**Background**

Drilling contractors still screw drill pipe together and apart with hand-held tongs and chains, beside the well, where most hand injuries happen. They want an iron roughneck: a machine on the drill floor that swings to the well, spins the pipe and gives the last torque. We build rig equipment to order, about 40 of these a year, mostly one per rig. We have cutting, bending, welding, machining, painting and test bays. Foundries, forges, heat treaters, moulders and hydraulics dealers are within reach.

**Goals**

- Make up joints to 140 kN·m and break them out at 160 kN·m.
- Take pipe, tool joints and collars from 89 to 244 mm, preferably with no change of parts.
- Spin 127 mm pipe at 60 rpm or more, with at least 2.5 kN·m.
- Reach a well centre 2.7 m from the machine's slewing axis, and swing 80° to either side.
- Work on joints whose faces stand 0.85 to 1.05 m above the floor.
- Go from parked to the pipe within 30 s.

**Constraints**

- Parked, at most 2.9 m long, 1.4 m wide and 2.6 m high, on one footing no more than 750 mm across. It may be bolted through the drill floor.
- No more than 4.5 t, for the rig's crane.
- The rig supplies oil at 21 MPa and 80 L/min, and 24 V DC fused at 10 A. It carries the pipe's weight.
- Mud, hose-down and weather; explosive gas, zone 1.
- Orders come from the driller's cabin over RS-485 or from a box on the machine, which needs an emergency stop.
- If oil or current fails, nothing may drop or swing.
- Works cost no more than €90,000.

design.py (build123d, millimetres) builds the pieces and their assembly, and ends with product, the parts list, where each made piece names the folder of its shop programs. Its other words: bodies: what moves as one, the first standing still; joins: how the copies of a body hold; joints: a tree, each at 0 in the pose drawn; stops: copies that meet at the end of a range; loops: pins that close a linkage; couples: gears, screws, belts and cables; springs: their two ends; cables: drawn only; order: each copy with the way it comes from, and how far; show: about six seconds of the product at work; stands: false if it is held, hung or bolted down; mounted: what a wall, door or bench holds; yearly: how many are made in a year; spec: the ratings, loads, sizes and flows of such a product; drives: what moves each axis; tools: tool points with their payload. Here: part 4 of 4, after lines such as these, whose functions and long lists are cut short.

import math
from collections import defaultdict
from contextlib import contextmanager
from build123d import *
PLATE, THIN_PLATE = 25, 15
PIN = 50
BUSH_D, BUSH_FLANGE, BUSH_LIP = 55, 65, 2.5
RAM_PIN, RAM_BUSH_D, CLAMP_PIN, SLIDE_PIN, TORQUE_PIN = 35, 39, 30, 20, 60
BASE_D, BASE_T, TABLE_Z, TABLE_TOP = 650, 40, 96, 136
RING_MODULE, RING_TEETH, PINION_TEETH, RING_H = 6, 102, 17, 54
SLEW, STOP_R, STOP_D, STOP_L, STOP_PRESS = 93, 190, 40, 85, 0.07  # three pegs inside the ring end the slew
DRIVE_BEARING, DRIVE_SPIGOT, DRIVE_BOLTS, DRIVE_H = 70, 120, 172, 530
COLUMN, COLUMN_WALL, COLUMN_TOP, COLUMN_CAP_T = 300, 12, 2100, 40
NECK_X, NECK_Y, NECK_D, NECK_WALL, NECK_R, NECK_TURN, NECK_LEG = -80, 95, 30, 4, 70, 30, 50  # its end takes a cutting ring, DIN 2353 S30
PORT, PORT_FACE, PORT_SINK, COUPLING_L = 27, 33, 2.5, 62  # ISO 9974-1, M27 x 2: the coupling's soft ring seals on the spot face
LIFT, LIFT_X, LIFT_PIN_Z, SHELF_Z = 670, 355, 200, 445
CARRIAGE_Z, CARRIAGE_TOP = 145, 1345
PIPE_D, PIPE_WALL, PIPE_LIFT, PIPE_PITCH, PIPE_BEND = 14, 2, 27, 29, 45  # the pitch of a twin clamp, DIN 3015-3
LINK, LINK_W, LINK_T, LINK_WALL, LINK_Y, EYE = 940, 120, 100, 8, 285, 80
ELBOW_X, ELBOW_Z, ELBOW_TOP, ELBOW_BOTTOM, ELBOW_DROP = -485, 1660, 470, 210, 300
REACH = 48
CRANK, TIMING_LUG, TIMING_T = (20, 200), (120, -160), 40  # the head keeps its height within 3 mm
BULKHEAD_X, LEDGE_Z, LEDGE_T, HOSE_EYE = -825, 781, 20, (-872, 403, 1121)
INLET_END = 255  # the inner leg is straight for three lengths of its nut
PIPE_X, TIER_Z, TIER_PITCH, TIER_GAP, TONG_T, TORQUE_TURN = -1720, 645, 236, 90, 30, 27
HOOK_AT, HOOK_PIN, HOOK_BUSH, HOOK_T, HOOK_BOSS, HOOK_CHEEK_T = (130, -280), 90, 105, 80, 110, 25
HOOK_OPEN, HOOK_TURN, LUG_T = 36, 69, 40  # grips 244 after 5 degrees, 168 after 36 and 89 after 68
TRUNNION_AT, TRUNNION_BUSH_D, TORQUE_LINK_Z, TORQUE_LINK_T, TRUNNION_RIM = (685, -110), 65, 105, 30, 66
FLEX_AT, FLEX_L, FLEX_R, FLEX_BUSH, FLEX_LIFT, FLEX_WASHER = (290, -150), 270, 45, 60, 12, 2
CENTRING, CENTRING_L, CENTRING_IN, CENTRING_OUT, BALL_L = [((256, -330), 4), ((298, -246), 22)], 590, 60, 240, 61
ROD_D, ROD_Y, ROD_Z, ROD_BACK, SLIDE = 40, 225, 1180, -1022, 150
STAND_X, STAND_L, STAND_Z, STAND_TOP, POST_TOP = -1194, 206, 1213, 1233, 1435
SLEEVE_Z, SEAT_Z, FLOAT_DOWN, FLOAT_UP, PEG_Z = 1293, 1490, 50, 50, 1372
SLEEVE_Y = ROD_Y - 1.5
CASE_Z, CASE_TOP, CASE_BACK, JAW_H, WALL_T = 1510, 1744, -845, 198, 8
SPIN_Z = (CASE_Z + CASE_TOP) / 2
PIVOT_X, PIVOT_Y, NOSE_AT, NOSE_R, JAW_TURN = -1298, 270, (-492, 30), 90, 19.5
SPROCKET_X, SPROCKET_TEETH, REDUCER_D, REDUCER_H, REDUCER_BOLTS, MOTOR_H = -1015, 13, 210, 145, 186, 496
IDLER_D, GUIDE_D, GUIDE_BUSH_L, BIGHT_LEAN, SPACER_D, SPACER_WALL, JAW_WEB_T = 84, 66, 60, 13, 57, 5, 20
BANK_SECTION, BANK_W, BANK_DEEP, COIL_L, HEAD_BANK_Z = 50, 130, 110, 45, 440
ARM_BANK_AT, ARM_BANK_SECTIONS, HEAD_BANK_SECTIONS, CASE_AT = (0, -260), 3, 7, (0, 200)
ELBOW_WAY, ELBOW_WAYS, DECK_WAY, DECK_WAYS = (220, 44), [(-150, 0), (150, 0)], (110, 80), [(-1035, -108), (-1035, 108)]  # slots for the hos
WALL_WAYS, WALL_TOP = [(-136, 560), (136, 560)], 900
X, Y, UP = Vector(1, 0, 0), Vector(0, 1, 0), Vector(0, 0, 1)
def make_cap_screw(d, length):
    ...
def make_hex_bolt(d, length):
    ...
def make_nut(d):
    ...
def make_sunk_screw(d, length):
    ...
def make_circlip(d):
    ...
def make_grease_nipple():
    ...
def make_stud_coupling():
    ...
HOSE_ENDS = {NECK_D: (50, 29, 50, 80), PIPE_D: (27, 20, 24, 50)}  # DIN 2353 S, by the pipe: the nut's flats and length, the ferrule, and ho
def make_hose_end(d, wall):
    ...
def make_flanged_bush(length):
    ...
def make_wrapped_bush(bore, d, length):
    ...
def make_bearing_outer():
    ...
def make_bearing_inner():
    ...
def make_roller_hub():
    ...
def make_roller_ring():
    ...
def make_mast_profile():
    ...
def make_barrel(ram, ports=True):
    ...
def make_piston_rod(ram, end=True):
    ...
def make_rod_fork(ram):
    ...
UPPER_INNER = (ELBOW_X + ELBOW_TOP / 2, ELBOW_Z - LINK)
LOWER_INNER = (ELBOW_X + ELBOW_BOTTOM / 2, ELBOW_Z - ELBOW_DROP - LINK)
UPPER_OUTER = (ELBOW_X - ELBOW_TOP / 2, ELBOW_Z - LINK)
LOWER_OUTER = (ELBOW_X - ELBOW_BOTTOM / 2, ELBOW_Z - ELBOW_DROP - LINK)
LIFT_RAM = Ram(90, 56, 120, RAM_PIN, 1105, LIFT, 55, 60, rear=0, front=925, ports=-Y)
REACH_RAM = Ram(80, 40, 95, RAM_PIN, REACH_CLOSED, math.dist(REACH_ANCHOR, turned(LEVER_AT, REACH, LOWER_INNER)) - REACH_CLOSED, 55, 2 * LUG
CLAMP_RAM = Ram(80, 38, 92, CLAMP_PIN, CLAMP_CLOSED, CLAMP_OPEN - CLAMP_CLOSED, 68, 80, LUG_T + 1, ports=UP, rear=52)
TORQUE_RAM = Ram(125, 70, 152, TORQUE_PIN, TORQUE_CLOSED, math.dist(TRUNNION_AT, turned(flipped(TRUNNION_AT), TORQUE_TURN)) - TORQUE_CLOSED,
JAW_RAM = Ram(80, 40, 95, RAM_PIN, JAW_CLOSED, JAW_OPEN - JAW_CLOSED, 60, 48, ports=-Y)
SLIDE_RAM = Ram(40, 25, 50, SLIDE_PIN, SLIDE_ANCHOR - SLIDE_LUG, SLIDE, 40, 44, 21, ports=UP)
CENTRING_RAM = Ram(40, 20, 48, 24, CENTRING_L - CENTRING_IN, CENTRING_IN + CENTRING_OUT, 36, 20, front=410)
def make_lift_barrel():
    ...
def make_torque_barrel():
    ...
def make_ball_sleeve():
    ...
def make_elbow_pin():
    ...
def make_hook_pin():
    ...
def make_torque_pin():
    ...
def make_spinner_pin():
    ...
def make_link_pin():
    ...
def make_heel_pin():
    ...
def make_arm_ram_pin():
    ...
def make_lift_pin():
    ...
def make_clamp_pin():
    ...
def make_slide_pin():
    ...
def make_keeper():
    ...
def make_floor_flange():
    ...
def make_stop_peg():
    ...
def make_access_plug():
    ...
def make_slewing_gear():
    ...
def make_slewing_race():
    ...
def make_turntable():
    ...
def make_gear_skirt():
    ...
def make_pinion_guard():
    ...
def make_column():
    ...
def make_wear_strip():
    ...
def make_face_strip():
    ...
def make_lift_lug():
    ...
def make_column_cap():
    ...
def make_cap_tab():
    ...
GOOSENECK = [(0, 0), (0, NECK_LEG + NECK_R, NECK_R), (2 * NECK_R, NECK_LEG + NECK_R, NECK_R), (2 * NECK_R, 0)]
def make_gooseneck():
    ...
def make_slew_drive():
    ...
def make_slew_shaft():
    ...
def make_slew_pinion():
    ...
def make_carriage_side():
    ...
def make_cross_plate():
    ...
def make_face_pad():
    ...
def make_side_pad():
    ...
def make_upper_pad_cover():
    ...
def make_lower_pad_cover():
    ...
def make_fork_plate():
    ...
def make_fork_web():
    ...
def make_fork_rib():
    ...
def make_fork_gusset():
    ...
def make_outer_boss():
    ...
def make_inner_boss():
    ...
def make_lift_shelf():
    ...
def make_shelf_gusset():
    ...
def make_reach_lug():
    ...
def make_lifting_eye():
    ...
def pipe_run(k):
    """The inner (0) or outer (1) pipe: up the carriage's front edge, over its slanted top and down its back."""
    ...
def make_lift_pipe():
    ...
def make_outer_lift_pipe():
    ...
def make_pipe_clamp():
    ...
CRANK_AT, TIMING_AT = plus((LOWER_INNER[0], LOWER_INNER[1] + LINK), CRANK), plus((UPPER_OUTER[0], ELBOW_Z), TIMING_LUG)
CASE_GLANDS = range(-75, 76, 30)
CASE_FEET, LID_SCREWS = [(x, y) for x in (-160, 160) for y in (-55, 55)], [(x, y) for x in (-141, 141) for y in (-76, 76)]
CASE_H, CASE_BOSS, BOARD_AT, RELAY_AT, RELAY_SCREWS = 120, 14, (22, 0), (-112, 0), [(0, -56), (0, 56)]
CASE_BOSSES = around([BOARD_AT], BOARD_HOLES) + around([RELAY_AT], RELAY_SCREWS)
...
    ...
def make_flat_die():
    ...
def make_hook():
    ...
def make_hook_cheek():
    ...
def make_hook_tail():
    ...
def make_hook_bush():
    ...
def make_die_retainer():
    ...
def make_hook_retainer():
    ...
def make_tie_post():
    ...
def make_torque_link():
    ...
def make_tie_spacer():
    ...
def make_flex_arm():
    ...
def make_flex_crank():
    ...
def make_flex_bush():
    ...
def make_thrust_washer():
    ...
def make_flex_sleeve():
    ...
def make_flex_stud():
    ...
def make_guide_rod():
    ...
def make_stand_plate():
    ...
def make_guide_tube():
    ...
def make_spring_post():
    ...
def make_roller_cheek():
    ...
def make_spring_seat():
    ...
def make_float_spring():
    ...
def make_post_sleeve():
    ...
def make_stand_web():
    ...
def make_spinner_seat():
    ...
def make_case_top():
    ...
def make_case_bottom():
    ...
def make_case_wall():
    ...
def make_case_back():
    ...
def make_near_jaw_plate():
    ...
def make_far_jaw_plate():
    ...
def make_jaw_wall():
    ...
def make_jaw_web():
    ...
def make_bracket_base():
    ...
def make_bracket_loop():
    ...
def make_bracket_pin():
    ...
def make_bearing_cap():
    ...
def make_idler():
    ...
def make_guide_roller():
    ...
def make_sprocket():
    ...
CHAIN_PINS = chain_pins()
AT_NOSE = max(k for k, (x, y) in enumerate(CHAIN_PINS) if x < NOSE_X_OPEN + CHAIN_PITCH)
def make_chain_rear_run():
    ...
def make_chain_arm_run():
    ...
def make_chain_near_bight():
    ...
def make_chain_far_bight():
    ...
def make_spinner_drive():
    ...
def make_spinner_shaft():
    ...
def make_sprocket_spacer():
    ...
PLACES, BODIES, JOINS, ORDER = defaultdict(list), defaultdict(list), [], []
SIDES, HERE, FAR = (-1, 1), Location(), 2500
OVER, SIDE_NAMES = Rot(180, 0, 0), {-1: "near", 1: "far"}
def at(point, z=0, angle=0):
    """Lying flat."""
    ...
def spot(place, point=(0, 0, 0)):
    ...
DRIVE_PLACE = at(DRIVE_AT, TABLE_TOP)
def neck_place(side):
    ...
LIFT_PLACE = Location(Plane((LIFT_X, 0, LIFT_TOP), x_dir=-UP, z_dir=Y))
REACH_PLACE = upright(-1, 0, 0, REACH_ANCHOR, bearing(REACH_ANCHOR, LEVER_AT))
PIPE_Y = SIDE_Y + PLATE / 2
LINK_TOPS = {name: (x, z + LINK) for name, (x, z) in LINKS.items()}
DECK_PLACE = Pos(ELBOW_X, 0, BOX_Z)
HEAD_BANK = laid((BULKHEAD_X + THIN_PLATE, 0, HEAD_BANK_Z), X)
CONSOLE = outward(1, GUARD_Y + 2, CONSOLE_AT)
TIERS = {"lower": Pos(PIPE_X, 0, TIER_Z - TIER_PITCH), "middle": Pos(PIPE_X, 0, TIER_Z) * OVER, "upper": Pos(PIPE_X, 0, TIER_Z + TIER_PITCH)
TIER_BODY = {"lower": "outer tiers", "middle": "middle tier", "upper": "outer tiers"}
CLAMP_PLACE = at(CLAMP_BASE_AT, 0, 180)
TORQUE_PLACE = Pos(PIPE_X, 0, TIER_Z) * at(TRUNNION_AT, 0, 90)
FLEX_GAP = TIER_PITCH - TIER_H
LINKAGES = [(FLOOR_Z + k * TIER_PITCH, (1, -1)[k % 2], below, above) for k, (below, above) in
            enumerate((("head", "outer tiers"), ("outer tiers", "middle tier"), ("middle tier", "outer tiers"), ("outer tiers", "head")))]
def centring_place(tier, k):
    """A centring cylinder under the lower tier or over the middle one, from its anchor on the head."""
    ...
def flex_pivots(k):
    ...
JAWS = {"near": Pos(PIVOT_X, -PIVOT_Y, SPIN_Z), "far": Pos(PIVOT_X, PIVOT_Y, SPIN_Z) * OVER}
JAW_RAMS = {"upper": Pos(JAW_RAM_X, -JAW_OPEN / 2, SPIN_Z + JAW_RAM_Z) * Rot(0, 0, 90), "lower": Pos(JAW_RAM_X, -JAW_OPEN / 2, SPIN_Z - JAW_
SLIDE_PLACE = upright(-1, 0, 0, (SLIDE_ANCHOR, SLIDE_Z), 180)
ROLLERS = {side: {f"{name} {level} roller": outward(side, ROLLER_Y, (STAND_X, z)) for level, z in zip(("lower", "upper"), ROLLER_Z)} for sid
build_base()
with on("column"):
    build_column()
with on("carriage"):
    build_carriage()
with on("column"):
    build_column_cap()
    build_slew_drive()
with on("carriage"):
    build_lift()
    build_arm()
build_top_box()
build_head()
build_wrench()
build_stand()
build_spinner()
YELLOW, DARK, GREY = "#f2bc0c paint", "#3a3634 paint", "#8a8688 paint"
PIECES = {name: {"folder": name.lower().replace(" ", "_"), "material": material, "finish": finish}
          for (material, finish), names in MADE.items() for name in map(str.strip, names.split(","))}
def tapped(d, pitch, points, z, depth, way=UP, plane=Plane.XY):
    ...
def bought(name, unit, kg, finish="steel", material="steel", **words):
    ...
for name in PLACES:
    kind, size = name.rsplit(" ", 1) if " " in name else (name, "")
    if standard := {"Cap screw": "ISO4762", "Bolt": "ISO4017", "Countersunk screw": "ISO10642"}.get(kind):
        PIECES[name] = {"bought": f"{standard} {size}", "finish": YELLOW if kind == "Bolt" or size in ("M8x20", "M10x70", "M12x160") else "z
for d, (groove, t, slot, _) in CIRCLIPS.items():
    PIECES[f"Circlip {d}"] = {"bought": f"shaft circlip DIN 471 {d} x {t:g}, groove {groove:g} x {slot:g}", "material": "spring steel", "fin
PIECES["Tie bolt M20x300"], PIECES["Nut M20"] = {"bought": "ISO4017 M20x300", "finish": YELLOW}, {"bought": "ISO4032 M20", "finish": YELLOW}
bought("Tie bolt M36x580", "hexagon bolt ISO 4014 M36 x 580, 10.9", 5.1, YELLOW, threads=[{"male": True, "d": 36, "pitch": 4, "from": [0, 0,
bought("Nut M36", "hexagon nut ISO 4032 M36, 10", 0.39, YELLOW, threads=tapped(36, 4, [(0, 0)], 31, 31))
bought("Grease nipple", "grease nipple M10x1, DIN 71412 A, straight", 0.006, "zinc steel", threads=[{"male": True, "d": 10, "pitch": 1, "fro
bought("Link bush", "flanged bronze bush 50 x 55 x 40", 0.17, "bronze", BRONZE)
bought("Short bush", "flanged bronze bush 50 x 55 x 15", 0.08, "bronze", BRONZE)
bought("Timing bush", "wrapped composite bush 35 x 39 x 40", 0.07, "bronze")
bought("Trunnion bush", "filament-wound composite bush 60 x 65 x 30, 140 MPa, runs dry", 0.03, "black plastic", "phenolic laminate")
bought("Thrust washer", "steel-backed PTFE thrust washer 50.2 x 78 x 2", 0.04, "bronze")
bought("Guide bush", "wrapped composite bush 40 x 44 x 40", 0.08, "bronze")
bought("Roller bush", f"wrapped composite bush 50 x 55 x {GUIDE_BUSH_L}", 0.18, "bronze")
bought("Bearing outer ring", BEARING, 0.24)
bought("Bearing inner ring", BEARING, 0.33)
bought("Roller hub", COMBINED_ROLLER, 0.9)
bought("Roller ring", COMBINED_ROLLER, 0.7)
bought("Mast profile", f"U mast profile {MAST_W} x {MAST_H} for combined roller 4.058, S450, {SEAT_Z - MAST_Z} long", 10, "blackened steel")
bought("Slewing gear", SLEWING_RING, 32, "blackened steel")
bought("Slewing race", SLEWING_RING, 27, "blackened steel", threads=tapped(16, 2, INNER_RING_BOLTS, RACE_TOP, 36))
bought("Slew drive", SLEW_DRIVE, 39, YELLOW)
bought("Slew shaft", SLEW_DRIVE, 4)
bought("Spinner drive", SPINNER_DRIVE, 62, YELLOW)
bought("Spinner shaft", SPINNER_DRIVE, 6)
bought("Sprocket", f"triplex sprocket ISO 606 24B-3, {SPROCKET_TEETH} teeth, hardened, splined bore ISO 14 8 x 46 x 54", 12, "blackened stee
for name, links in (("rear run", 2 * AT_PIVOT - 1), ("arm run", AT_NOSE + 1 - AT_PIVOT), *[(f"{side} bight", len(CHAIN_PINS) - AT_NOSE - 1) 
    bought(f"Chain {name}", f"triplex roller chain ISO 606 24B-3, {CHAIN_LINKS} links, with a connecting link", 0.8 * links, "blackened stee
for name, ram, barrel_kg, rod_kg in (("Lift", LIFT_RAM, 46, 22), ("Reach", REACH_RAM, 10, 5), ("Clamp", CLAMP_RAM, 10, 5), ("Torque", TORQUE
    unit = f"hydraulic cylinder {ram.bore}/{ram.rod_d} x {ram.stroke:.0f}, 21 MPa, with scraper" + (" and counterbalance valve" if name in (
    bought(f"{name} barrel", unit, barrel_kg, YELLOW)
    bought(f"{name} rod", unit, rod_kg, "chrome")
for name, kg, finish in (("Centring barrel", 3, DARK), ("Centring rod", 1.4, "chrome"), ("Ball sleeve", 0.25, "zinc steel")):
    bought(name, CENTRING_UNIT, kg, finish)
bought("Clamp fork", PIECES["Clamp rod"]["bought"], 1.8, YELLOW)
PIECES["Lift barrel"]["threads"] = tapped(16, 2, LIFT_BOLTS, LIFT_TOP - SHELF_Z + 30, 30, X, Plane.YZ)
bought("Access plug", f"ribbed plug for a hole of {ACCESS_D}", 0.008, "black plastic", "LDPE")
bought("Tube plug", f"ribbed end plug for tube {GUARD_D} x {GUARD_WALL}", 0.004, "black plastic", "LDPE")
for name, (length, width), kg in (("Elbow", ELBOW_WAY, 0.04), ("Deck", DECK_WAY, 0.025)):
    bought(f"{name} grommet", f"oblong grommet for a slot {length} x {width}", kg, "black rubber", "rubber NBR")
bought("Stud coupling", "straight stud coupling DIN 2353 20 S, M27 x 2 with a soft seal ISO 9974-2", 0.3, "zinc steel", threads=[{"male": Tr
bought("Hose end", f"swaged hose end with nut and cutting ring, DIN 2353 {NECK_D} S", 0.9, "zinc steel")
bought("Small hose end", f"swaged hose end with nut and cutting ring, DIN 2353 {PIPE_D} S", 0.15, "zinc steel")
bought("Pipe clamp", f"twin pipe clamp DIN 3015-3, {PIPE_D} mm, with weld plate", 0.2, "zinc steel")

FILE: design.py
for name, sections, extras in (("Arm", ARM_BANK_SECTIONS, "open-port spools for 8 (reach), 30 (lift) and 12 L/min (slew)"),
                               ("Head", HEAD_BANK_SECTIONS, "spools for 25 (hooks), 68 (torque), 8 (slide, floating), 30 (spinner clamp) and 80 L/min (spin), an inlet valve that shuts and dumps "
                                                            "without current, two check valves that lock the slide unless the pressure behind the inlet valve opens them, "
                                                            "and a proportional reducing valve and flameproof pressure sensor for the torque")):
    bought(f"{name} valve bank", f"proportional valve bank, {sections} pressure-compensated sections, 21 MPa, with filter, relief valve, {extras}, flameproof coils 24 V 8 W", 6 * (sections + 1), DARK)
bought("Safety relay", "two-channel safety relay 24 V DC, category 4, cross-fault detection, monitored reset, contacts 8 A, 22.5 wide, with screw feet", 0.2, "yellow plastic", "PA6")
bought("Board case", "flameproof enclosure 294 x 164 x 128, with six cable glands M20", 4.4, GREY, "aluminium",
       threads=tapped(3, 0.5, CASE_BOSSES, CASE_BOSS, 8) + tapped(6, 1, LID_SCREWS, CASE_H, 16))
bought("Board lid", PIECES["Board case"]["bought"], 1, GREY, "aluminium")
bought("Console", "flameproof control station 170 x 280 x 100 on RS-485: nine proportional levers, torque gauge, setting knob, reset button and an emergency stop with 2 NC contacts",
       5, GREY, "aluminium", threads=tapped(8, 1.25, CONSOLE_SCREWS, 12, 12))
bought("Stop button", PIECES["Console"]["bought"], 0.08, "red plastic", "PA6")


# ---------------------------------------------------------------- joints and drives

PRESSURE = 21  # MPa
JOINTS, LOOPS, DRIVES = [], [], []


def side_point(point):
    return [point[0], 0, point[1]]


def joint(name, kind, parent, child, point, axis, span=None, **words):
    JOINTS.append({"name": name, "type": kind, "on": parent, "moves": child, "at": list(point), "axis": list(axis), **({"range": span} if span else {}), **words})


def loop(first, second, point, axis):
    LOOPS.append({"between": [first, second], "at": list(point), "axis": list(axis)})


def drive(name, parts, rated, peak, speed, **words):
    DRIVES.append({"joint": name, "by": parts, "rated": round(rated), "peak": round(peak), "speed": speed, **words})


def push(ram, pull=False):
    """Newtons at the working pressure."""
    return PRESSURE * math.pi / 4 * (ram.bore**2 - pull * ram.rod_d**2)


def link_ram(name, parent, driven, place, ram, out=0):
    """A cylinder that swings on its rear pin and pushes at its rod's pin."""
    axis = spot(place, UP) - place.position
    joint(f"{name} pivot", "hinge", parent, f"{name} barrel", place.position, axis)
    joint(f"{name} stroke", "slide", f"{name} barrel", f"{name} rod", place.position, spot(place, X) - place.position, [-out, ram.stroke - out])
    loop(f"{name} rod", driven, spot(place, (ram.closed + out, 0)), axis)


joint("slew", "hinge", "base", "column", (0, 0, TABLE_Z), UP, [-SLEW, SLEW])
joint("pinion", "hinge", "column", "pinion", DRIVE_PLACE.position, UP)
drive("slew", ["Slew drive-1", "Slew shaft-1"], 5000, 7300, 12, brake=True)
joint("lift", "slide", "column", "carriage", (0, 0, CARRIAGE_Z), UP, [0, LIFT])
drive("lift", ["Lift barrel-1", "Lift rod-1"], 0.8 * push(LIFT_RAM), push(LIFT_RAM), 80, brake=True)  # the brake of lift and reach is a counterbalance valve

joint("reach", "hinge", "carriage", "lower inner", side_point(LOWER_INNER), -Y, [0, REACH])
joint("upper inner", "hinge", "carriage", "upper inner", side_point(UPPER_INNER), -Y)
joint("elbow", "hinge", "lower inner", "elbow", side_point(LINK_TOPS["lower inner"]), Y)
joint("upper outer", "hinge", "elbow", "upper outer", side_point(LINK_TOPS["upper outer"]), Y)
joint("lower outer", "hinge", "elbow", "lower outer", side_point(LINK_TOPS["lower outer"]), Y)
joint("head", "hinge", "upper outer", "head", side_point(UPPER_OUTER), -Y)
loop("upper inner", "elbow", side_point(LINK_TOPS["upper inner"]), Y)
loop("lower outer", "head", side_point(LOWER_OUTER), Y)
for side, name in SIDE_NAMES.items():
    joint(f"timing link {name}", "hinge", "lower inner", f"timing link {name}", (CRANK_AT[0], side * LINK_Y, CRANK_AT[1]), Y)
    loop(f"timing link {name}", "upper outer", (TIMING_AT[0], side * LINK_Y, TIMING_AT[1]), Y)
link_ram("reach", "carriage", "lower inner", REACH_PLACE, REACH_RAM)
drive("reach", ["Reach barrel-1", "Reach rod-1"], 12000, 15000, 6, brake=True)

# A hook's cylinder gives only the first bite. The push of the torque cylinder then wedges the pipe between the dies, as in a pipe wrench.
joint("make up", "hinge", "head", "outer tiers", (PIPE_X, 0, TIER_Z), -UP, [0, TORQUE_TURN], holds_by="load", after={"torque": TORQUE_TURN})
joint("torque", "hinge", "outer tiers", "middle tier", (PIPE_X, 0, TIER_Z), UP, [0, TORQUE_TURN])
link_ram("torque", "outer tiers", "middle tier", TORQUE_PLACE, TORQUE_RAM)
drive("torque", ["Torque barrel-1", "Torque rod-1"], 140000, 160000, 8)
for tier in ("lower", "middle"):
    for k in range(len(CENTRING)):
        link_ram(f"{tier} centring {k + 1}", "head", TIER_BODY[tier], centring_place(tier, k), CENTRING_RAM, CENTRING_IN)

for k, (z, _, below, above) in enumerate(LINKAGES, 1):
    low, knee, high = flex_pivots(k - 1)
    joint(f"crank {k}", "hinge", below, f"crank {k}", (*low, z + FLEX_LIFT), UP)
    joint(f"flex arm {k}", "hinge", f"crank {k}", f"flex arm {k}", (*knee, z + FLEX_GAP / 2), UP)
    loop(f"flex arm {k}", above, (*high, z + FLEX_GAP - FLEX_LIFT), UP)
for k, (tier, frame) in enumerate(TIERS.items(), 1):
    joint(f"{tier} hook", "hinge", TIER_BODY[tier], f"{tier} hook", spot(frame, HOOK_AT), spot(frame, UP) - frame.position, [0, HOOK_TURN])
    link_ram(f"{tier} clamp", TIER_BODY[tier], f"{tier} hook", frame * CLAMP_PLACE, CLAMP_RAM, CLAMP_RAM.stroke)
    drive(f"{tier} hook", [f"Clamp barrel-{k}", f"Clamp rod-{k}"], 7600, 9500, 30)

joint("slide", "slide", "head", "stand", (STAND_X, 0, ROD_Z), -X, [0, SLIDE])
link_ram("slide", "head", "stand", SLIDE_PLACE, SLIDE_RAM)
drive("slide", ["Slide barrel-1", "Slide rod-1"], 0.8 * push(SLIDE_RAM, True), push(SLIDE_RAM, True), 100, brake=True)  # two check valves in the head bank
joint("float", "slide", "stand", "spinner", (STAND_X, 0, SEAT_Z), UP, [-FLOAT_DOWN, FLOAT_UP])
for rollers in ROLLERS.values():
    for name, place in rollers.items():
        joint(name, "hinge", "stand", name, spot(place, UP * 25), Y)
joint("spin", "hinge", "spinner", "sprocket", (SPROCKET_X, 0, SPIN_Z), UP)
drive("spin", ["Spinner drive-1", "Spinner shaft-1"], 2700, 3200, 430)  # 71 rpm on a pipe of 127; 4 kN m on one of 168, where the plates' edges bite with a friction of 0.3
joint("spinner clamp", "hinge", "spinner", "near arm", JAWS["near"].position, -UP, [0, JAW_TURN])
joint("far arm", "hinge", "spinner", "far arm", JAWS["far"].position, -UP)
drive("spinner clamp", ["Jaw barrel-1", "Jaw rod-1"], 16000, 20000, 12)  # the second jaw cylinder works in parallel
for name, frame in JAWS.items():
    joint(f"{name} idler", "hinge", f"{name} arm", f"{name} idler", spot(frame, NOSE_AT), UP)
for side, name in SIDE_NAMES.items():
    joint(f"{name} bight", "hinge", f"{name} arm", f"{name} bight", (CHAIN_PINS[AT_NOSE][0], side * CHAIN_PINS[AT_NOSE][1], SPIN_Z), UP)
loop("near bight", "far bight", (*CHAIN_PINS[-1], SPIN_Z), UP)
for level, place in JAW_RAMS.items():
    link_ram(f"{level} jaw", "near arm", "far arm", place, JAW_RAM, JAW_RAM.stroke)


# ---------------------------------------------------------------- hoses and cables

CABLES, HOSE = [], "black rubber"


def cable(d, finish, start, end, *runs):
    """It leaves and arrives along the two directions, and passes the points of each run (body, point, ...)."""
    stations = [(body, Vector(point)) for body, *points in runs for point in points]
    legs = [(b[1] - a[1]).normalized() for a, b in zip(stations, stations[1:])]
    ways = [Vector(start), *(a + b for a, b in zip(legs, legs[1:])), Vector(end)]
    CABLES.append({"d": d, "finish": finish, "through": [[body, list(point), list(way.normalized())] for (body, point), way in zip(stations, ways)]})


def head_port(section, side):
    return spot(HEAD_BANK, (32 * side, BANK_SECTION * (section + 0.5), BANK_DEEP + 12))


def arm_port(section, end):
    return spot(DECK_PLACE * at(ARM_BANK_AT), (32 * end, BANK_SECTION * (section + 0.5), BANK_DEEP + 12))


def bank_end(end, y):
    """A port or plug in the lower (0) or upper (1) end of the head bank."""
    return spot(HEAD_BANK, (y, end * BANK_SECTION * (HEAD_BANK_SECTIONS + 1), 55))


def through_wall(section, side, way, z, reach):
    """Through the back wall's near (-1) or far (1) slot, past the coils and round into a port."""
    port, y = head_port(section, side), way * WALL_WAYS[1][0]
    return (BULKHEAD_X - 10, y, z), (port.X - 10, y, z), (port.X + reach, (y + port.Y) / 2, (z + port.Z) / 2), port


def over_wall(section, side, y, z, reach):
    """Over the back wall, down behind the bank and round into a port."""
    port = head_port(section, side)
    return (BULKHEAD_X, y, z), (port.X, y, z - 15), (port.X + reach, (y + port.Y) / 2, z - 110), (port.X + 0.8 * reach, port.Y, port.Z + 40), port


def from_arm_bank(section, end, way, y):
    """From a port, over the coils and down through the deck's front (-1) or rear (1) slot."""
    port, x = arm_port(section, end), ELBOW_X + 150 * way
    return port, port + Vector(20 * way, 20, 52), (ELBOW_X + 125 * way, (port.Y + y) / 2, 1895), (x, y, 1790), (x, y, 1725)


def down_link(way, start, y):
    """Past the axis of an upper link's pin, where the arm's reach asks for no length, and down that link, tied to its brace."""
    pin = ELBOW_X + way * ELBOW_TOP / 2
    return "upper inner" if way > 0 else "upper outer", (pin - 15 * way, start, ELBOW_Z - 50), (pin - 15 * way, (start + y) / 2, 1470), (pin - 64 * way, y, 1290), (pin - 64 * way, y, 1130)


def to_far_side(start, y, z):
    """In a loop at the foot of the upper inner link, then up and over the carriage's far side."""
    return (*down_link(1, start, y), (-320, y, 850)), ("carriage", (-265, y, 750), (-215, y, 850), (-215, y, 1200), (-205, y + 20, z - 50), (-130, y + 85, z), (60, y + 110, z - 110))


def under_head_bank(start, y, port, bow):
    """Down the upper outer link, and in a loop to the head bank's lower end."""
    return down_link(-1, start, y), ("head", (bow - 30, y, 800), (bow, y, 520), (bow - 50, y, 350), (port.X + 55, port.Y, 315), port)


def hanging(shift):
    """A loop beside the slew drive, long enough for the whole lift."""
    return [Vector(p) + Y * shift for p in ((235, 300, 1000), (345, 380, 620), (365, 420, 300), (325, 450, 205), (285, 440, 300))]


def past_end(point, d, way):
    """Where the hose leaves the hose end on a pipe."""
    return Vector(point) + way * HOSE_ENDS[d][3]


# Oil at 21 MPa and 80 L/min goes through the head bank's inlet valve to both banks. Each section feeds both ports of its drive, and the jaw cylinders share one.
for k, side in enumerate(SIDES):
    y, apart = Y * side, 14 * k
    # pressure and return: from the rig to the cap, in a long loop to the head, and on to both valve banks
    cable(30, "grey rubber", X, X, ("column", (COLUMN / 2 - PORT_SINK + COUPLING_L, side * NECK_Y, COLUMN_TOP + COLUMN_CAP_T / 2), (325, side * 150, 1980), (335, side * 215, 1650), (360, side * 230, 1250)),
          ("base", (480, side * 190 - 40, 700), (600, side * 60 - 90, 300), (900, side * 40 - 110, 14)))
    cable(42, HOSE, -UP, -X, ("column", past_end(spot(neck_place(side), GOOSENECK[-1]), NECK_D, -UP), (10, side * 270, 1860), (5, side * 295, 1480), (36, side * 300, 1060)),
          ("carriage", (88 - 95 * k, side * 370, 560), (51 - 80 * k, side * 410, 224), (-90, side * 430, 45), (-270, side * 440, 24)),
          ("head", (-450, side * 440, 70), (-560, side * 430, 220), (-595, side * 425, 474), (-595, side * 415, 800), (-605, side * 408, 1020),
           past_end((INLET_PIPE[0][0], side * HOSE_EYE[1], HOSE_EYE[2]), NECK_D, X)))
    cable(30, HOSE, -y, -UP, ("head", past_end((INLET_PIPE[-1][0], side * INLET_END, HOSE_EYE[2]), NECK_D, -y), (-845, side * 66, 1122), (-755, side * 36, 1020), bank_end(1, 32 * side)))
    cable(20, HOSE, UP, UP, ("elbow", *from_arm_bank(3, side, -1, side * 25 - 60)), *under_head_bank(side * 25 - 60, side * 25 - 60, bank_end(0, 22 * side - 18), -530))
    # wrench: each hose has a loop for the whole stroke of its tier
    for section, tier, way in ((0, "lower", -1), (2, "middle", 1), (3, "upper", -1)):
        port = spot(TIERS[tier] * CLAMP_PLACE, CLAMP_RAM.port(k))
        out, z = port.Y + way * (115 + apart), port.Z
        if tier == "upper":
            run = [(-960, out - 10, z), (-860 + apart, out, z - 40), (-850 + apart, -460, 860), (-900 + apart, -370, 845), (-890 + apart, -200, 850), *over_wall(section, side, -140 + apart, 925, 95 + apart)]
        else:
            run = [(-1050, out, z - 150), (-985, out - way * 50, z - 250 - apart), (-915 - apart, way * 440, z - 150), (-905 - apart, way * 350, z + apart),
                   (-885 - apart, way * 210, 580 + apart), *through_wall(section, side, way, 600 + 2 * apart, 75 + apart)]
        cable(12, HOSE, -way * UP, -X, (f"{tier} clamp barrel", port, port + Vector(10 + 60 * k, way * 55, -way * 55), (-1070 - apart, out, z - way * 10)), ("head", *run))
    port = spot(TORQUE_PLACE, TORQUE_RAM.port(k))
    cable(20, HOSE, -UP, -X, ("torque barrel", port, port + Vector(-25 - 25 * k, -10, -150)),
          ("head", (-1110 - 24 * k, -540 + 20 * k, 210), (-1030, -470, 135 - 24 * k), (-935 + 24 * k, -425, 220), (-940 + 24 * k, -390, 390), (-915 + 24 * k, -240, 465 + 24 * k),
           *through_wall(1, side, -1, 475 + 24 * k, 110 + 25 * k)))
    # spinner: the hoses bow out for the slide and the float
    port = spot(SLIDE_PLACE, SLIDE_RAM.port(k))
    cable(12, HOSE, -Y, -X, ("slide barrel", port), ("head", (-975 - 100 * k, -76, 1140), (-1022 - 26 * k, -76, 1075), (-960, -66 - apart, 985), *over_wall(4, side, -66 - apart, 950, 55 + apart)))
    cable(22, HOSE, -X + y, -X, ("spinner", (SPROCKET_X - 104, side * 12, CASE_TOP + MOTOR_H - 40), (-1160, side * 100, 2120), (-1130, side * 190, 1930), (-1092, side * 245, 1738), (-1049, side * 235, 1515)),
          ("head", (-945, side * 175, 1340), (-985, side * 120, 1200), (-1030, side * 102, 1075), (-960, side * 102, 990), *over_wall(6, side, side * 102, 985, 90)))
    for level, place in JAW_RAMS.items():
        port, lower = spot(place, JAW_RAM.port(k)), level == "lower"
        over = [(-1290, -235 + 60 * k, 1830), (-1190, -290 + apart, 1775), (-1130, -325 + apart, 1640), (-1070, -330 + apart, 1480)]
        under = [(-1325, -250 + 50 * k, 1400), (-1300, -320 - apart, 1365), (-1200, -335 - apart, 1425), (-1080, -320 - apart, 1430)]
        x, across = -1020 - 2 * apart, -126 - 14 * lower
        cable(12, HOSE, X, -X, (f"{level} jaw barrel", port), ("spinner", *(under if lower else over)),
              ("head", (-900 - apart, across - 130, 1350), (-965 - apart, across - 20, 1225), (x, across, 1075), (-960, across, 1000 - apart), *over_wall(5, side, across, 985 - apart, 60 + 14 * lower)))
    # arm, lift and slew
    port = spot(REACH_PLACE, REACH_RAM.port(k))
    bight = [(-360, -100, 950)] if k else [(-345, -125, 950), (-305, -145, 880), (-270, -145, 970)]
    cable(12, HOSE, UP, Y, ("elbow", *from_arm_bank(0, side, 1, -95 + apart)), down_link(1, -95 + apart, -110 + apart), ("reach barrel", *bight, port))
    front, back = [past_end((x, -PIPE_Y, z), PIPE_D, -UP) for x, z in (pipe_run(k)[0], pipe_run(k)[-1])]
    cable(18, HOSE, UP, UP, ("elbow", *from_arm_bank(1, side, 1, -58 + 20 * k)), (*down_link(1, -58 + 20 * k, 68 + 20 * k), (-290, 68 + 20 * k, 900)),
          ("carriage", (front.X - 10, 10, 790 - 22 * k), (front.X, -120, 830 - 22 * k), front))
    port = spot(LIFT_PLACE, LIFT_RAM.port(k))
    bight = [(385, -150, 800), (480, -70, 660)] if k else [(385, -150, 900), (465, -95, 980), (500, -30, 1190)]
    cable(18, HOSE, -UP, -X, ("carriage", back, *bight, port))
    port = spot(DRIVE_PLACE, (90, side * 14, 420))
    cable(12, HOSE, UP, -UP, ("elbow", *from_arm_bank(2, side, 1, 10 + apart)), *to_far_side(10 + apart, 112 + apart, 1400), ("carriage", *hanging(apart)), ("column", port + Vector(70, 40, 20), port + Vector(30, 15, 75), port))

# Supply: 24 V DC, fused at 10 A, from the rig's control cabinet, with RS-485 in the same cable, to J1 of the driver board in the top box.
# 5 V from the board's regulator feeds its controller, which pulses the twenty-two proportional coils (24 V, 0.33 A each) and so ramps and meters each drive:
# slew, lift and reach on J3 (arm bank); the three hooks, torque, slide, spinner clamp and spin on J4, the inlet valve and the torque's reducing valve on J7 (head bank).
# That valve gives the pressure set at the console to make up, and the full pressure to break out.
# The slew brake is released by its motor's pressure. The slew encoder and the torque pressure sensor come in on J5, and the console is on the bus at J2.
# Both contacts of the stop button, and the reset button, go to the safety relay, whose contacts feed the coils' rail at J8; the controller reads that rail and drops all orders when it fails.
# Without current the inlet valve shuts off and dumps the oil, and the spools spring to their centre, where all drives but the slide are locked.
# The slide's two check valves then shut and lock it too, as only the pressure behind the inlet valve holds them open.
CASE_PLACE = DECK_PLACE * at(CASE_AT)
GLANDS = [[spot(CASE_PLACE, (x, y, z)) for y, z in ((-47, 22), (-68, 42), (-105, 42))] for x in CASE_GLANDS]


def from_board(k, way, y, over=1800):
    """From a gland, over or under its neighbours, and down through a slot of the deck."""
    x = ELBOW_X + 150 * way
    return *GLANDS[k], (GLANDS[k][-1].X + 20 * way, y - 25, over), (x - 35 * way, y - 10, 1795), (x, y, 1745), (x, y, 1710)


cable(10, HOSE, UP - Y, UP, ("elbow", *from_board(1, -1, 85, 1775)), (*down_link(-1, 85, 158), (-660, 158, 850)),
      ("head", (-705, 158, 760), (-755, 158, 850), (-770, 158, 1040), (-800, 200, 1090), (-812, 290, 1060), (-830, 385, 1030), (-1100, 420, 1030), (-1560, 500, 1020),
       spot(CONSOLE, (0, -190, 55)), spot(CONSOLE, (0, -125, 55))))
for k, y in ((3, 60), (4, 40)):
    cable(12, HOSE, UP - Y, UP, ("elbow", *from_board(k, -1, y)), *under_head_bank(y, y, bank_end(0, y - 10), -530))
cable(12, HOSE, UP - Y, -Y, ("elbow", *GLANDS[2], (ELBOW_X - 10, 10, 1765), spot(DECK_PLACE * at(ARM_BANK_AT), (15, BANK_SECTION * (ARM_BANK_SECTIONS + 1), 42))))
cable(8, HOSE, UP - Y, -UP, ("elbow", *from_board(5, 1, 85)), *to_far_side(85, 156, 1420), ("carriage", *hanging(28)),
      ("column", (250, 450, 620), spot(DRIVE_PLACE, (50, 45, DRIVE_H + 90)), spot(DRIVE_PLACE, (0, 0, DRIVE_H))))
cable(12, HOSE, UP - Y, X, ("elbow", *from_board(0, 1, 55, 1840)), *to_far_side(55, 142, 1420), ("carriage", (300, 280, 1000)), ("base", (450, 200, 400), (600, 100, 90), (900, 0, 7)))
cable(8, HOSE, -Y, -UP, ("elbow", spot(CASE_PLACE, (RELAY_AT[0], -50, 60)), spot(CASE_PLACE, (-85, -62, 62)), spot(CASE_PLACE, (-45, -52, 55)), spot(CASE_PLACE, (-26, -47, 22))))


SHOW, pose = [], {d["joint"]: 0 for d in DRIVES} | {"make up": 0, "float": 0, "near idler": 0, "far idler": 0}
for seconds, change in ((1.4, {"slew": -30, "lift": 380, "reach": 36}), (0.5, {"lower hook": HOOK_OPEN, "middle hook": HOOK_OPEN}), (0.7, {"torque": 26}),
                        (0.3, {"lower hook": 0, "middle hook": 0}), (0.5, {"torque": 0, "slide": 90, "spinner clamp": 12}),
                        (0.7, {"spin": 360, "near idler": 490, "far idler": 490, "float": 25}), (0.7, {"spin": 0, "near idler": 0, "far idler": 0, "float": 0}),
                        (0.5, {"slide": 0, "spinner clamp": 0, "upper hook": HOOK_OPEN, "middle hook": HOOK_OPEN}), (0.6, {"torque": 20, "make up": 20}),
                        (0.3, {"upper hook": 0, "middle hook": 0}), (1.3, {"torque": 0, "make up": 0, "slew": 0, "lift": 0, "reach": 0})):
    pose = pose | change
    SHOW.append({"move": pose, "seconds": seconds})


def placed(name, piece):
    return [place * piece for place in PLACES[name]]


if __name__ == "__main__":
    assembly = Compound(children=[
        *placed("Floor flange", make_floor_flange()),  # Floor flange
        *placed("Stop peg", make_stop_peg()),  # Stop peg
        *placed("Slewing gear", make_slewing_gear()),  # Slewing gear
        *placed("Slewing race", make_slewing_race()),  # Slewing race
        *placed("Cap screw M16x60", make_cap_screw(16, 60)),  # Cap screw M16x60
        *placed("Turntable", make_turntable()),  # Turntable
        *placed("Column", make_column()),  # Column
        *placed("Gear skirt", make_gear_skirt()),  # Gear skirt
        *placed("Pinion guard", make_pinion_guard()),  # Pinion guard
        *placed("Lift lug", make_lift_lug()),  # Lift lug
        *placed("Wear strip", make_wear_strip()),  # Wear strip
        *placed("Face strip", make_face_strip()),  # Face strip
        *placed("Access plug", make_access_plug()),  # Access plug
        *placed("Countersunk screw M6x16", make_sunk_screw(6, 16)),  # Countersunk screw M6x16
        *placed("Cap screw M16x50", make_cap_screw(16, 50)),  # Cap screw M16x50
        *placed("Carriage side", make_carriage_side()),  # Carriage side
        *placed("Cross plate", make_cross_plate()),  # Cross plate
        *placed("Lift shelf", make_lift_shelf()),  # Lift shelf
        *placed("Shelf gusset", make_shelf_gusset()),  # Shelf gusset
        *placed("Reach lug", make_reach_lug()),  # Reach lug
        *placed("Fork web", make_fork_web()),  # Fork web
        *placed("Inner boss", make_inner_boss()),  # Inner boss
        *placed("Fork plate", make_fork_plate()),  # Fork plate
        *placed("Outer boss", make_outer_boss()),  # Outer boss
        *placed("Fork rib", make_fork_rib()),  # Fork rib
        *placed("Fork gusset", make_fork_gusset()),  # Fork gusset
        *placed("Lifting eye", make_lifting_eye()),  # Lifting eye
        *placed("Pipe clamp", make_pipe_clamp()),  # Pipe clamp
        *placed("Lift pipe", make_lift_pipe()),  # Lift pipe
        *placed("Outer lift pipe", make_outer_lift_pipe()),  # Outer lift pipe
        *placed("Small hose end", make_hose_end(PIPE_D, PIPE_WALL)),  # Small hose end
        *placed("Face pad", make_face_pad()),  # Face pad
        *placed("Bolt M12x40", make_hex_bolt(12, 40)),  # Bolt M12x40
        *placed("Side pad", make_side_pad()),  # Side pad
        *placed("Lower pad cover", make_lower_pad_cover()),  # Lower pad cover
        *placed("Bolt M12x30", make_hex_bolt(12, 30)),  # Bolt M12x30
        *placed("Upper pad cover", make_upper_pad_cover()),  # Upper pad cover
        *placed("Column cap", make_column_cap()),  # Column cap
        *placed("Cap tab", make_cap_tab()),  # Cap tab
        *placed("Gooseneck", make_gooseneck()),  # Gooseneck
        *placed("Hose end", make_hose_end(NECK_D, NECK_WALL)),  # Hose end
        *placed("Stud coupling", make_stud_coupling()),  # Stud coupling
        *placed("Bolt M16x35", make_hex_bolt(16, 35)),  # Bolt M16x35
        *placed("Slew drive", make_slew_drive()),  # Slew drive
        *placed("Slew shaft", make_slew_shaft()),  # Slew shaft
        *placed("Slew pinion", make_slew_pinion()),  # Slew pinion
        *placed("Circlip 45", make_circlip(45)),  # Circlip 45
        *placed("Cap screw M12x40", make_cap_screw(12, 40)),  # Cap screw M12x40
        *placed("Lift barrel", make_lift_barrel()),  # Lift barrel
        *placed("Lift rod", make_piston_rod(LIFT_RAM)),  # Lift rod
        *placed("Bolt M16x55", make_hex_bolt(16, 55)),  # Bolt M16x55
        *placed("Lift pin", make_lift_pin()),  # Lift pin
        *placed("Circlip 35", make_circlip(35)),  # Circlip 35
        *placed("Reach barrel", make_barrel(REACH_RAM)),  # Reach barrel
        *placed("Reach rod", make_piston_rod(REACH_RAM)),  # Reach rod
        *placed("Arm ram pin", make_arm_ram_pin()),  # Arm ram pin
        *placed("Link brace", make_link_brace()),  # Link brace
        *placed("Link tube", make_link_tube()),  # Link tube
        *placed("Link doubler", make_link_doubler()),  # Link doubler
        *placed("Link batten", make_link_batten()),  # Link batten
        *placed("Torsion tube", make_torsion_tube()),  # Torsion tube
        *placed("Reach lever", make_reach_lever()),  # Reach lever
        *placed("Link eye", make_link_eye()),  # Link eye
        *placed("Link bush", make_flanged_bush(40)),  # Link bush
        *placed("Timing crank", make_timing_crank()),  # Timing crank
        *placed("Timing link", make_timing_link()),  # Timing link
        *placed("Timing bush", make_wrapped_bush(RAM_PIN, RAM_BUSH_D, TIMING_T)),  # Timing bush
        *placed("Timing lug", make_timing_lug()),  # Timing lug
        *placed("Elbow deck", make_elbow_deck()),  # Elbow deck
        *placed("Elbow plate", make_elbow_plate()),  # Elbow plate
        *placed("Elbow tube", make_elbow_tube()),  # Elbow tube
        *placed("Elbow grommet", make_grommet(*ELBOW_WAY)),  # Elbow grommet
        *placed("Elbow pin", make_elbow_pin()),  # Elbow pin
        *placed("Cap screw M8x20", make_cap_screw(8, 20)),  # Cap screw M8x20
        *placed("Grease nipple", make_grease_nipple()),  # Grease nipple
        *placed("Heel plate", make_heel_plate()),  # Heel plate
        *placed("Heel cheek", make_heel_cheek()),  # Heel cheek
        *placed("Link pin", make_link_pin()),  # Link pin
        *placed("Keeper", make_keeper()),  # Keeper
        *placed("Bolt M8x20", make_hex_bolt(8, 20)),  # Bolt M8x20
        *placed("Arm valve bank", make_valve_bank(ARM_BANK_SECTIONS, ARM_BANK_SECTIONS)),  # Arm valve bank
        *placed("Cap screw M10x25", make_cap_screw(10, 25)),  # Cap screw M10x25
        *placed("Board case", make_board_case()),  # Board case
        *placed("Cap screw M6x16", make_cap_screw(6, 16)),  # Cap screw M6x16
        *placed("Driver board", make_driver_board()),  # Driver board
        *placed("Safety relay", make_safety_relay()),  # Safety relay
        *placed("Cap screw M3x8", make_cap_screw(3, 8)),  # Cap screw M3x8
        *placed("Board lid", make_board_lid()),  # Board lid
        *placed("Cap screw M6x20", make_cap_screw(6, 20)),  # Cap screw M6x20
        *placed("Box hood", make_box_hood()),  # Box hood
        *placed("Box end", make_box_end()),  # Box end
        *placed("Cradle floor", make_cradle_floor()),  # Cradle floor
        *placed("Cradle nose", make_cradle_nose()),  # Cradle nose
        *placed("Back wall", make_back_wall()),  # Back wall
        *placed("Stop tongue", make_stop_tongue()),  # Stop tongue
        *placed("Centring lug", make_centring_lug()),  # Centring lug
        *placed("Head deck", make_head_deck()),  # Head deck
        *placed("Deck nose", make_deck_nose()),  # Deck nose
        *placed("Hanger pad", make_hanger_pad()),  # Hanger pad
        *placed("Slide lug", make_slide_lug()),  # Slide lug
        *placed("Head rib", make_head_rib()),  # Head rib
        *placed("Bulkhead", make_bulkhead()),  # Bulkhead
        *placed("Ledge", make_ledge()),  # Ledge
        *placed("Heel lug", make_heel_lug()),  # Heel lug
        *placed("Short bush", make_flanged_bush(THIN_PLATE)),  # Short bush
        *placed("Head side near", make_head_side_near()),  # Head side near
        *placed("Throat lip", make_throat_lip()),  # Throat lip
        *placed("Hose bracket", make_hose_bracket()),  # Hose bracket
        *placed("Inlet pipe", make_inlet_pipe()),  # Inlet pipe
        *placed("Hose eye", make_hose_eye()),  # Hose eye
        *placed("Rod lug", make_rod_lug()),  # Rod lug
        *placed("Head side far", make_head_side_far()),  # Head side far
        *placed("Guard foot", make_guard_foot()),  # Guard foot
        *placed("Guard hoop", make_guard_hoop()),  # Guard hoop
        *placed("Guard loop", make_guard_loop()),  # Guard loop
        *placed("Guard rail", make_guard_rail()),  # Guard rail
        *placed("Splash panel", make_splash_panel()),  # Splash panel
        *placed("Console plate", make_console_plate()),  # Console plate
        *placed("Tube plug", make_tube_plug()),  # Tube plug
        *placed("Console", make_console()),  # Console
        *placed("Stop button", make_stop_button()),  # Stop button
        *placed("Cap screw M8x12", make_cap_screw(8, 12)),  # Cap screw M8x12
        *placed("Deck grommet", make_grommet(*DECK_WAY)),  # Deck grommet
        *placed("Head valve bank", make_valve_bank(HEAD_BANK_SECTIONS, HEAD_BANK_SECTIONS + 1)),  # Head valve bank
        *placed("Heel pin", make_heel_pin()),  # Heel pin
        *placed("Head plate", make_head_plate()),  # Head plate
        *placed("Die block", make_die_block()),  # Die block
        *placed("Tier spacer", make_tier_spacer()),  # Tier spacer
        *placed("Tailpiece", make_tailpiece()),  # Tailpiece
        *placed("Tie post", make_tie_post()),  # Tie post
        *placed("Torque link", make_torque_link()),  # Torque link
        *placed("Trunnion bush", make_wrapped_bush(TORQUE_PIN, TRUNNION_BUSH_D, TORQUE_LINK_T)),  # Trunnion bush
        *placed("Die retainer", make_die_retainer()),  # Die retainer
        *placed("Curved die", make_curved_die()),  # Curved die
        *placed("Hook", make_hook()),  # Hook
        *placed("Hook cheek", make_hook_cheek()),  # Hook cheek
        *placed("Hook tail", make_hook_tail()),  # Hook tail
        *placed("Hook bush", make_hook_bush()),  # Hook bush
        *placed("Hook retainer", make_hook_retainer()),  # Hook retainer
        *placed("Flat die", make_flat_die()),  # Flat die
        *placed("Hook pin", make_hook_pin()),  # Hook pin
        *placed("Clamp barrel", make_barrel(CLAMP_RAM)),  # Clamp barrel
        *placed("Clamp rod", make_piston_rod(CLAMP_RAM, end=False)),  # Clamp rod
        *placed("Clamp fork", make_rod_fork(CLAMP_RAM)),  # Clamp fork
        *placed("Clamp pin", make_clamp_pin()),  # Clamp pin
        *placed("Circlip 30", make_circlip(30)),  # Circlip 30
        *placed("Middle plate", make_middle_plate()),  # Middle plate
        *placed("Torque barrel", make_torque_barrel()),  # Torque barrel
        *placed("Torque rod", make_piston_rod(TORQUE_RAM)),  # Torque rod
        *placed("Torque pin", make_torque_pin()),  # Torque pin
        *placed("Flex crank", make_flex_crank()),  # Flex crank
        *placed("Flex bush", make_flex_bush()),  # Flex bush
        *placed("Flex arm", make_flex_arm()),  # Flex arm
        *placed("Thrust washer", make_thrust_washer()),  # Thrust washer
        *placed("Flex sleeve", make_flex_sleeve()),  # Flex sleeve
        *placed("Tie spacer", make_tie_spacer()),  # Tie spacer
        *placed("Centring barrel", make_barrel(CENTRING_RAM, ports=False)),  # Centring barrel
        *placed("Centring rod", make_piston_rod(CENTRING_RAM)),  # Centring rod
        *placed("Ball sleeve", make_ball_sleeve()),  # Ball sleeve
        *placed("Bolt M16x80", make_hex_bolt(16, 80)),  # Bolt M16x80
        *placed("Tie bolt M36x580", make_hex_bolt(36, 580)),  # Tie bolt M36x580
        *placed("Nut M36", make_nut(36)),  # Nut M36
        *placed("Tie bolt M20x300", make_hex_bolt(20, 300)),  # Tie bolt M20x300
        *placed("Nut M20", make_nut(20)),  # Nut M20
        *placed("Flex stud", make_flex_stud()),  # Flex stud
        *placed("Bolt M16x50", make_hex_bolt(16, 50)),  # Bolt M16x50
        *placed("Bolt M16x70", make_hex_bolt(16, 70)),  # Bolt M16x70
        *placed("Stand plate", make_stand_plate()),  # Stand plate
        *placed("Guide tube", make_guide_tube()),  # Guide tube
        *placed("Guide bush", make_wrapped_bush(ROD_D, 44, 40)),  # Guide bush
        *placed("Guide rod", make_guide_rod()),  # Guide rod
        *placed("Spring seat", make_spring_seat()),  # Spring seat
        *placed("Spring post", make_spring_post()),  # Spring post
        *placed("Roller cheek", make_roller_cheek()),  # Roller cheek
        *placed("Roller hub", make_roller_hub()),  # Roller hub
        *placed("Roller ring", make_roller_ring()),  # Roller ring
        *placed("Slide barrel", make_barrel(SLIDE_RAM)),  # Slide barrel
        *placed("Slide rod", make_piston_rod(SLIDE_RAM)),  # Slide rod
        *placed("Slide pin", make_slide_pin()),  # Slide pin
        *placed("Circlip 20", make_circlip(20)),  # Circlip 20
        *placed("Bolt M16x45", make_hex_bolt(16, 45)),  # Bolt M16x45
        *placed("Float spring", make_float_spring()),  # Float spring
        *placed("Case bottom", make_case_bottom()),  # Case bottom
        *placed("Case wall", make_case_wall()),  # Case wall
        *placed("Case top", make_case_top()),  # Case top
        *placed("Case back", make_case_back()),  # Case back
        *placed("Sprocket", make_sprocket()),  # Sprocket
        *placed("Spinner drive", make_spinner_drive()),  # Spinner drive
        *placed("Spinner shaft", make_spinner_shaft()),  # Spinner shaft
        *placed("Cap screw M12x160", make_cap_screw(12, 160)),  # Cap screw M12x160
        *placed("Sprocket spacer", make_sprocket_spacer()),  # Sprocket spacer
        *placed("Bearing cap", make_bearing_cap()),  # Bearing cap
        *placed("Bearing outer ring", make_bearing_outer()),  # Bearing outer ring
        *placed("Bearing inner ring", make_bearing_inner()),  # Bearing inner ring
        *placed("Cap screw M10x70", make_cap_screw(10, 70)),  # Cap screw M10x70
        *placed("Near jaw plate", make_near_jaw_plate()),  # Near jaw plate
        *placed("Jaw wall", make_jaw_wall()),  # Jaw wall
        *placed("Jaw web", make_jaw_web()),  # Jaw web
        *placed("Guide roller", make_guide_roller()),  # Guide roller
        *placed("Roller bush", make_wrapped_bush(PIN, BUSH_D, GUIDE_BUSH_L)),  # Roller bush
        *placed("Idler", make_idler()),  # Idler
        *placed("Bracket base", make_bracket_base()),  # Bracket base
        *placed("Bracket loop", make_bracket_loop()),  # Bracket loop
        *placed("Spinner pin", make_spinner_pin()),  # Spinner pin
        *placed("Jaw barrel", make_barrel(JAW_RAM)),  # Jaw barrel
        *placed("Jaw rod", make_piston_rod(JAW_RAM)),  # Jaw rod
        *placed("Far jaw plate", make_far_jaw_plate()),  # Far jaw plate
        *placed("Chain rear run", make_chain_rear_run()),  # Chain rear run
        *placed("Chain arm run", make_chain_arm_run()),  # Chain arm run
        *placed("Chain near bight", make_chain_near_bight()),  # Chain near bight
        *placed("Chain far bight", make_chain_far_bight()),  # Chain far bight
        *placed("Bracket pin", make_bracket_pin()),  # Bracket pin
        *placed("Bolt M10x35", make_hex_bolt(10, 35)),  # Bolt M10x35
        *placed("Spinner seat", make_spinner_seat()),  # Spinner seat
        *placed("Post sleeve", make_post_sleeve()),  # Post sleeve
        *placed("Stand web", make_stand_web()),  # Stand web
        *placed("Mast profile", make_mast_profile()),  # Mast profile
        *placed("Bolt M12x35", make_hex_bolt(12, 35)),  # Bolt M12x35
        *placed("Cap screw M10x12", make_cap_screw(10, 12)),  # Cap screw M10x12
    ])

product = {
    "name": "Iron roughneck",
    "yearly": 40,
    "pieces": PIECES,
    "bodies": dict(BODIES),
    "joins": JOINS,
    "joints": JOINTS,
    "loops": LOOPS,
    "couples": [
        {"follows": "pinion", "drive": "slew", "ratio": RING_TEETH / PINION_TEETH, "between": ["Slew pinion-1", "Slewing gear-1"]},
        {"follows": "far arm", "drive": "spinner clamp", "ratio": -1, "between": ["Far jaw plate-1", "Near jaw plate-2"]},
    ],
    "stops": [
        {"joint": "slew", "at": -SLEW, "between": ["Stop peg-3", "Stop peg-1"]},
        {"joint": "slew", "at": SLEW, "between": ["Stop peg-3", "Stop peg-2"]},
        {"joint": "lift", "at": 0, "between": ["Lift barrel-1", "Lift rod-1"]},
        {"joint": "lift", "at": LIFT, "between": ["Lift barrel-1", "Lift rod-1"]},
        {"joint": "make up", "at": 0, "between": ["Torque link-1", "Stop tongue-1"]},
        {"joint": "make up", "at": TORQUE_TURN, "between": ["Torque pin-1", "Stop tongue-1"]},
        {"joint": "slide", "at": 0, "between": ["Slide barrel-1", "Slide rod-1"]},
        {"joint": "slide", "at": SLIDE, "between": ["Slide barrel-1", "Slide rod-1"]},
        {"joint": "float", "at": -FLOAT_DOWN, "between": ["Post sleeve-1", "Cap screw M10x12-1"]},
        {"joint": "float", "at": FLOAT_UP, "between": ["Post sleeve-1", "Cap screw M10x12-1"]},
    ],
    "springs": [{"copy": f"Float spring-{k}", "from": ["stand", [STAND_X, side * SLEEVE_Y, STAND_TOP]], "to": ["spinner", [STAND_X, side * SLEEVE_Y, SEAT_Z]]} for k, side in enumerate(SIDES, 1)],
    "drives": DRIVES,
    "tools": [{"on": "Curved die-2", "at": [PIPE_X, 0, TIER_Z], "payload_kg": 0}],  # the rig carries the pipe
    "cables": CABLES,
    "order": ORDER,
    "show": SHOW,
    "stands": False,
    "mounted": ["Floor flange-1"],
    "spec": {
        "grams": 3700000,
        "volts": 24,
        "work": [{"drive": "torque stroke", "by": "fluid", "out": "torque", "travel": TORQUE_TURN, "newtons": 160e6, "rated": round(push(TORQUE_RAM))}],
        "flows": [{"of": "oil", "bar": 10 * PRESSURE, "in": [COLUMN / 2 - 25, side * NECK_Y, COLUMN_TOP + COLUMN_CAP_T / 2], "out": list(spot(neck_place(side), (2 * NECK_R, 5))), "bore": 16} for side in SIDES],
    },
}
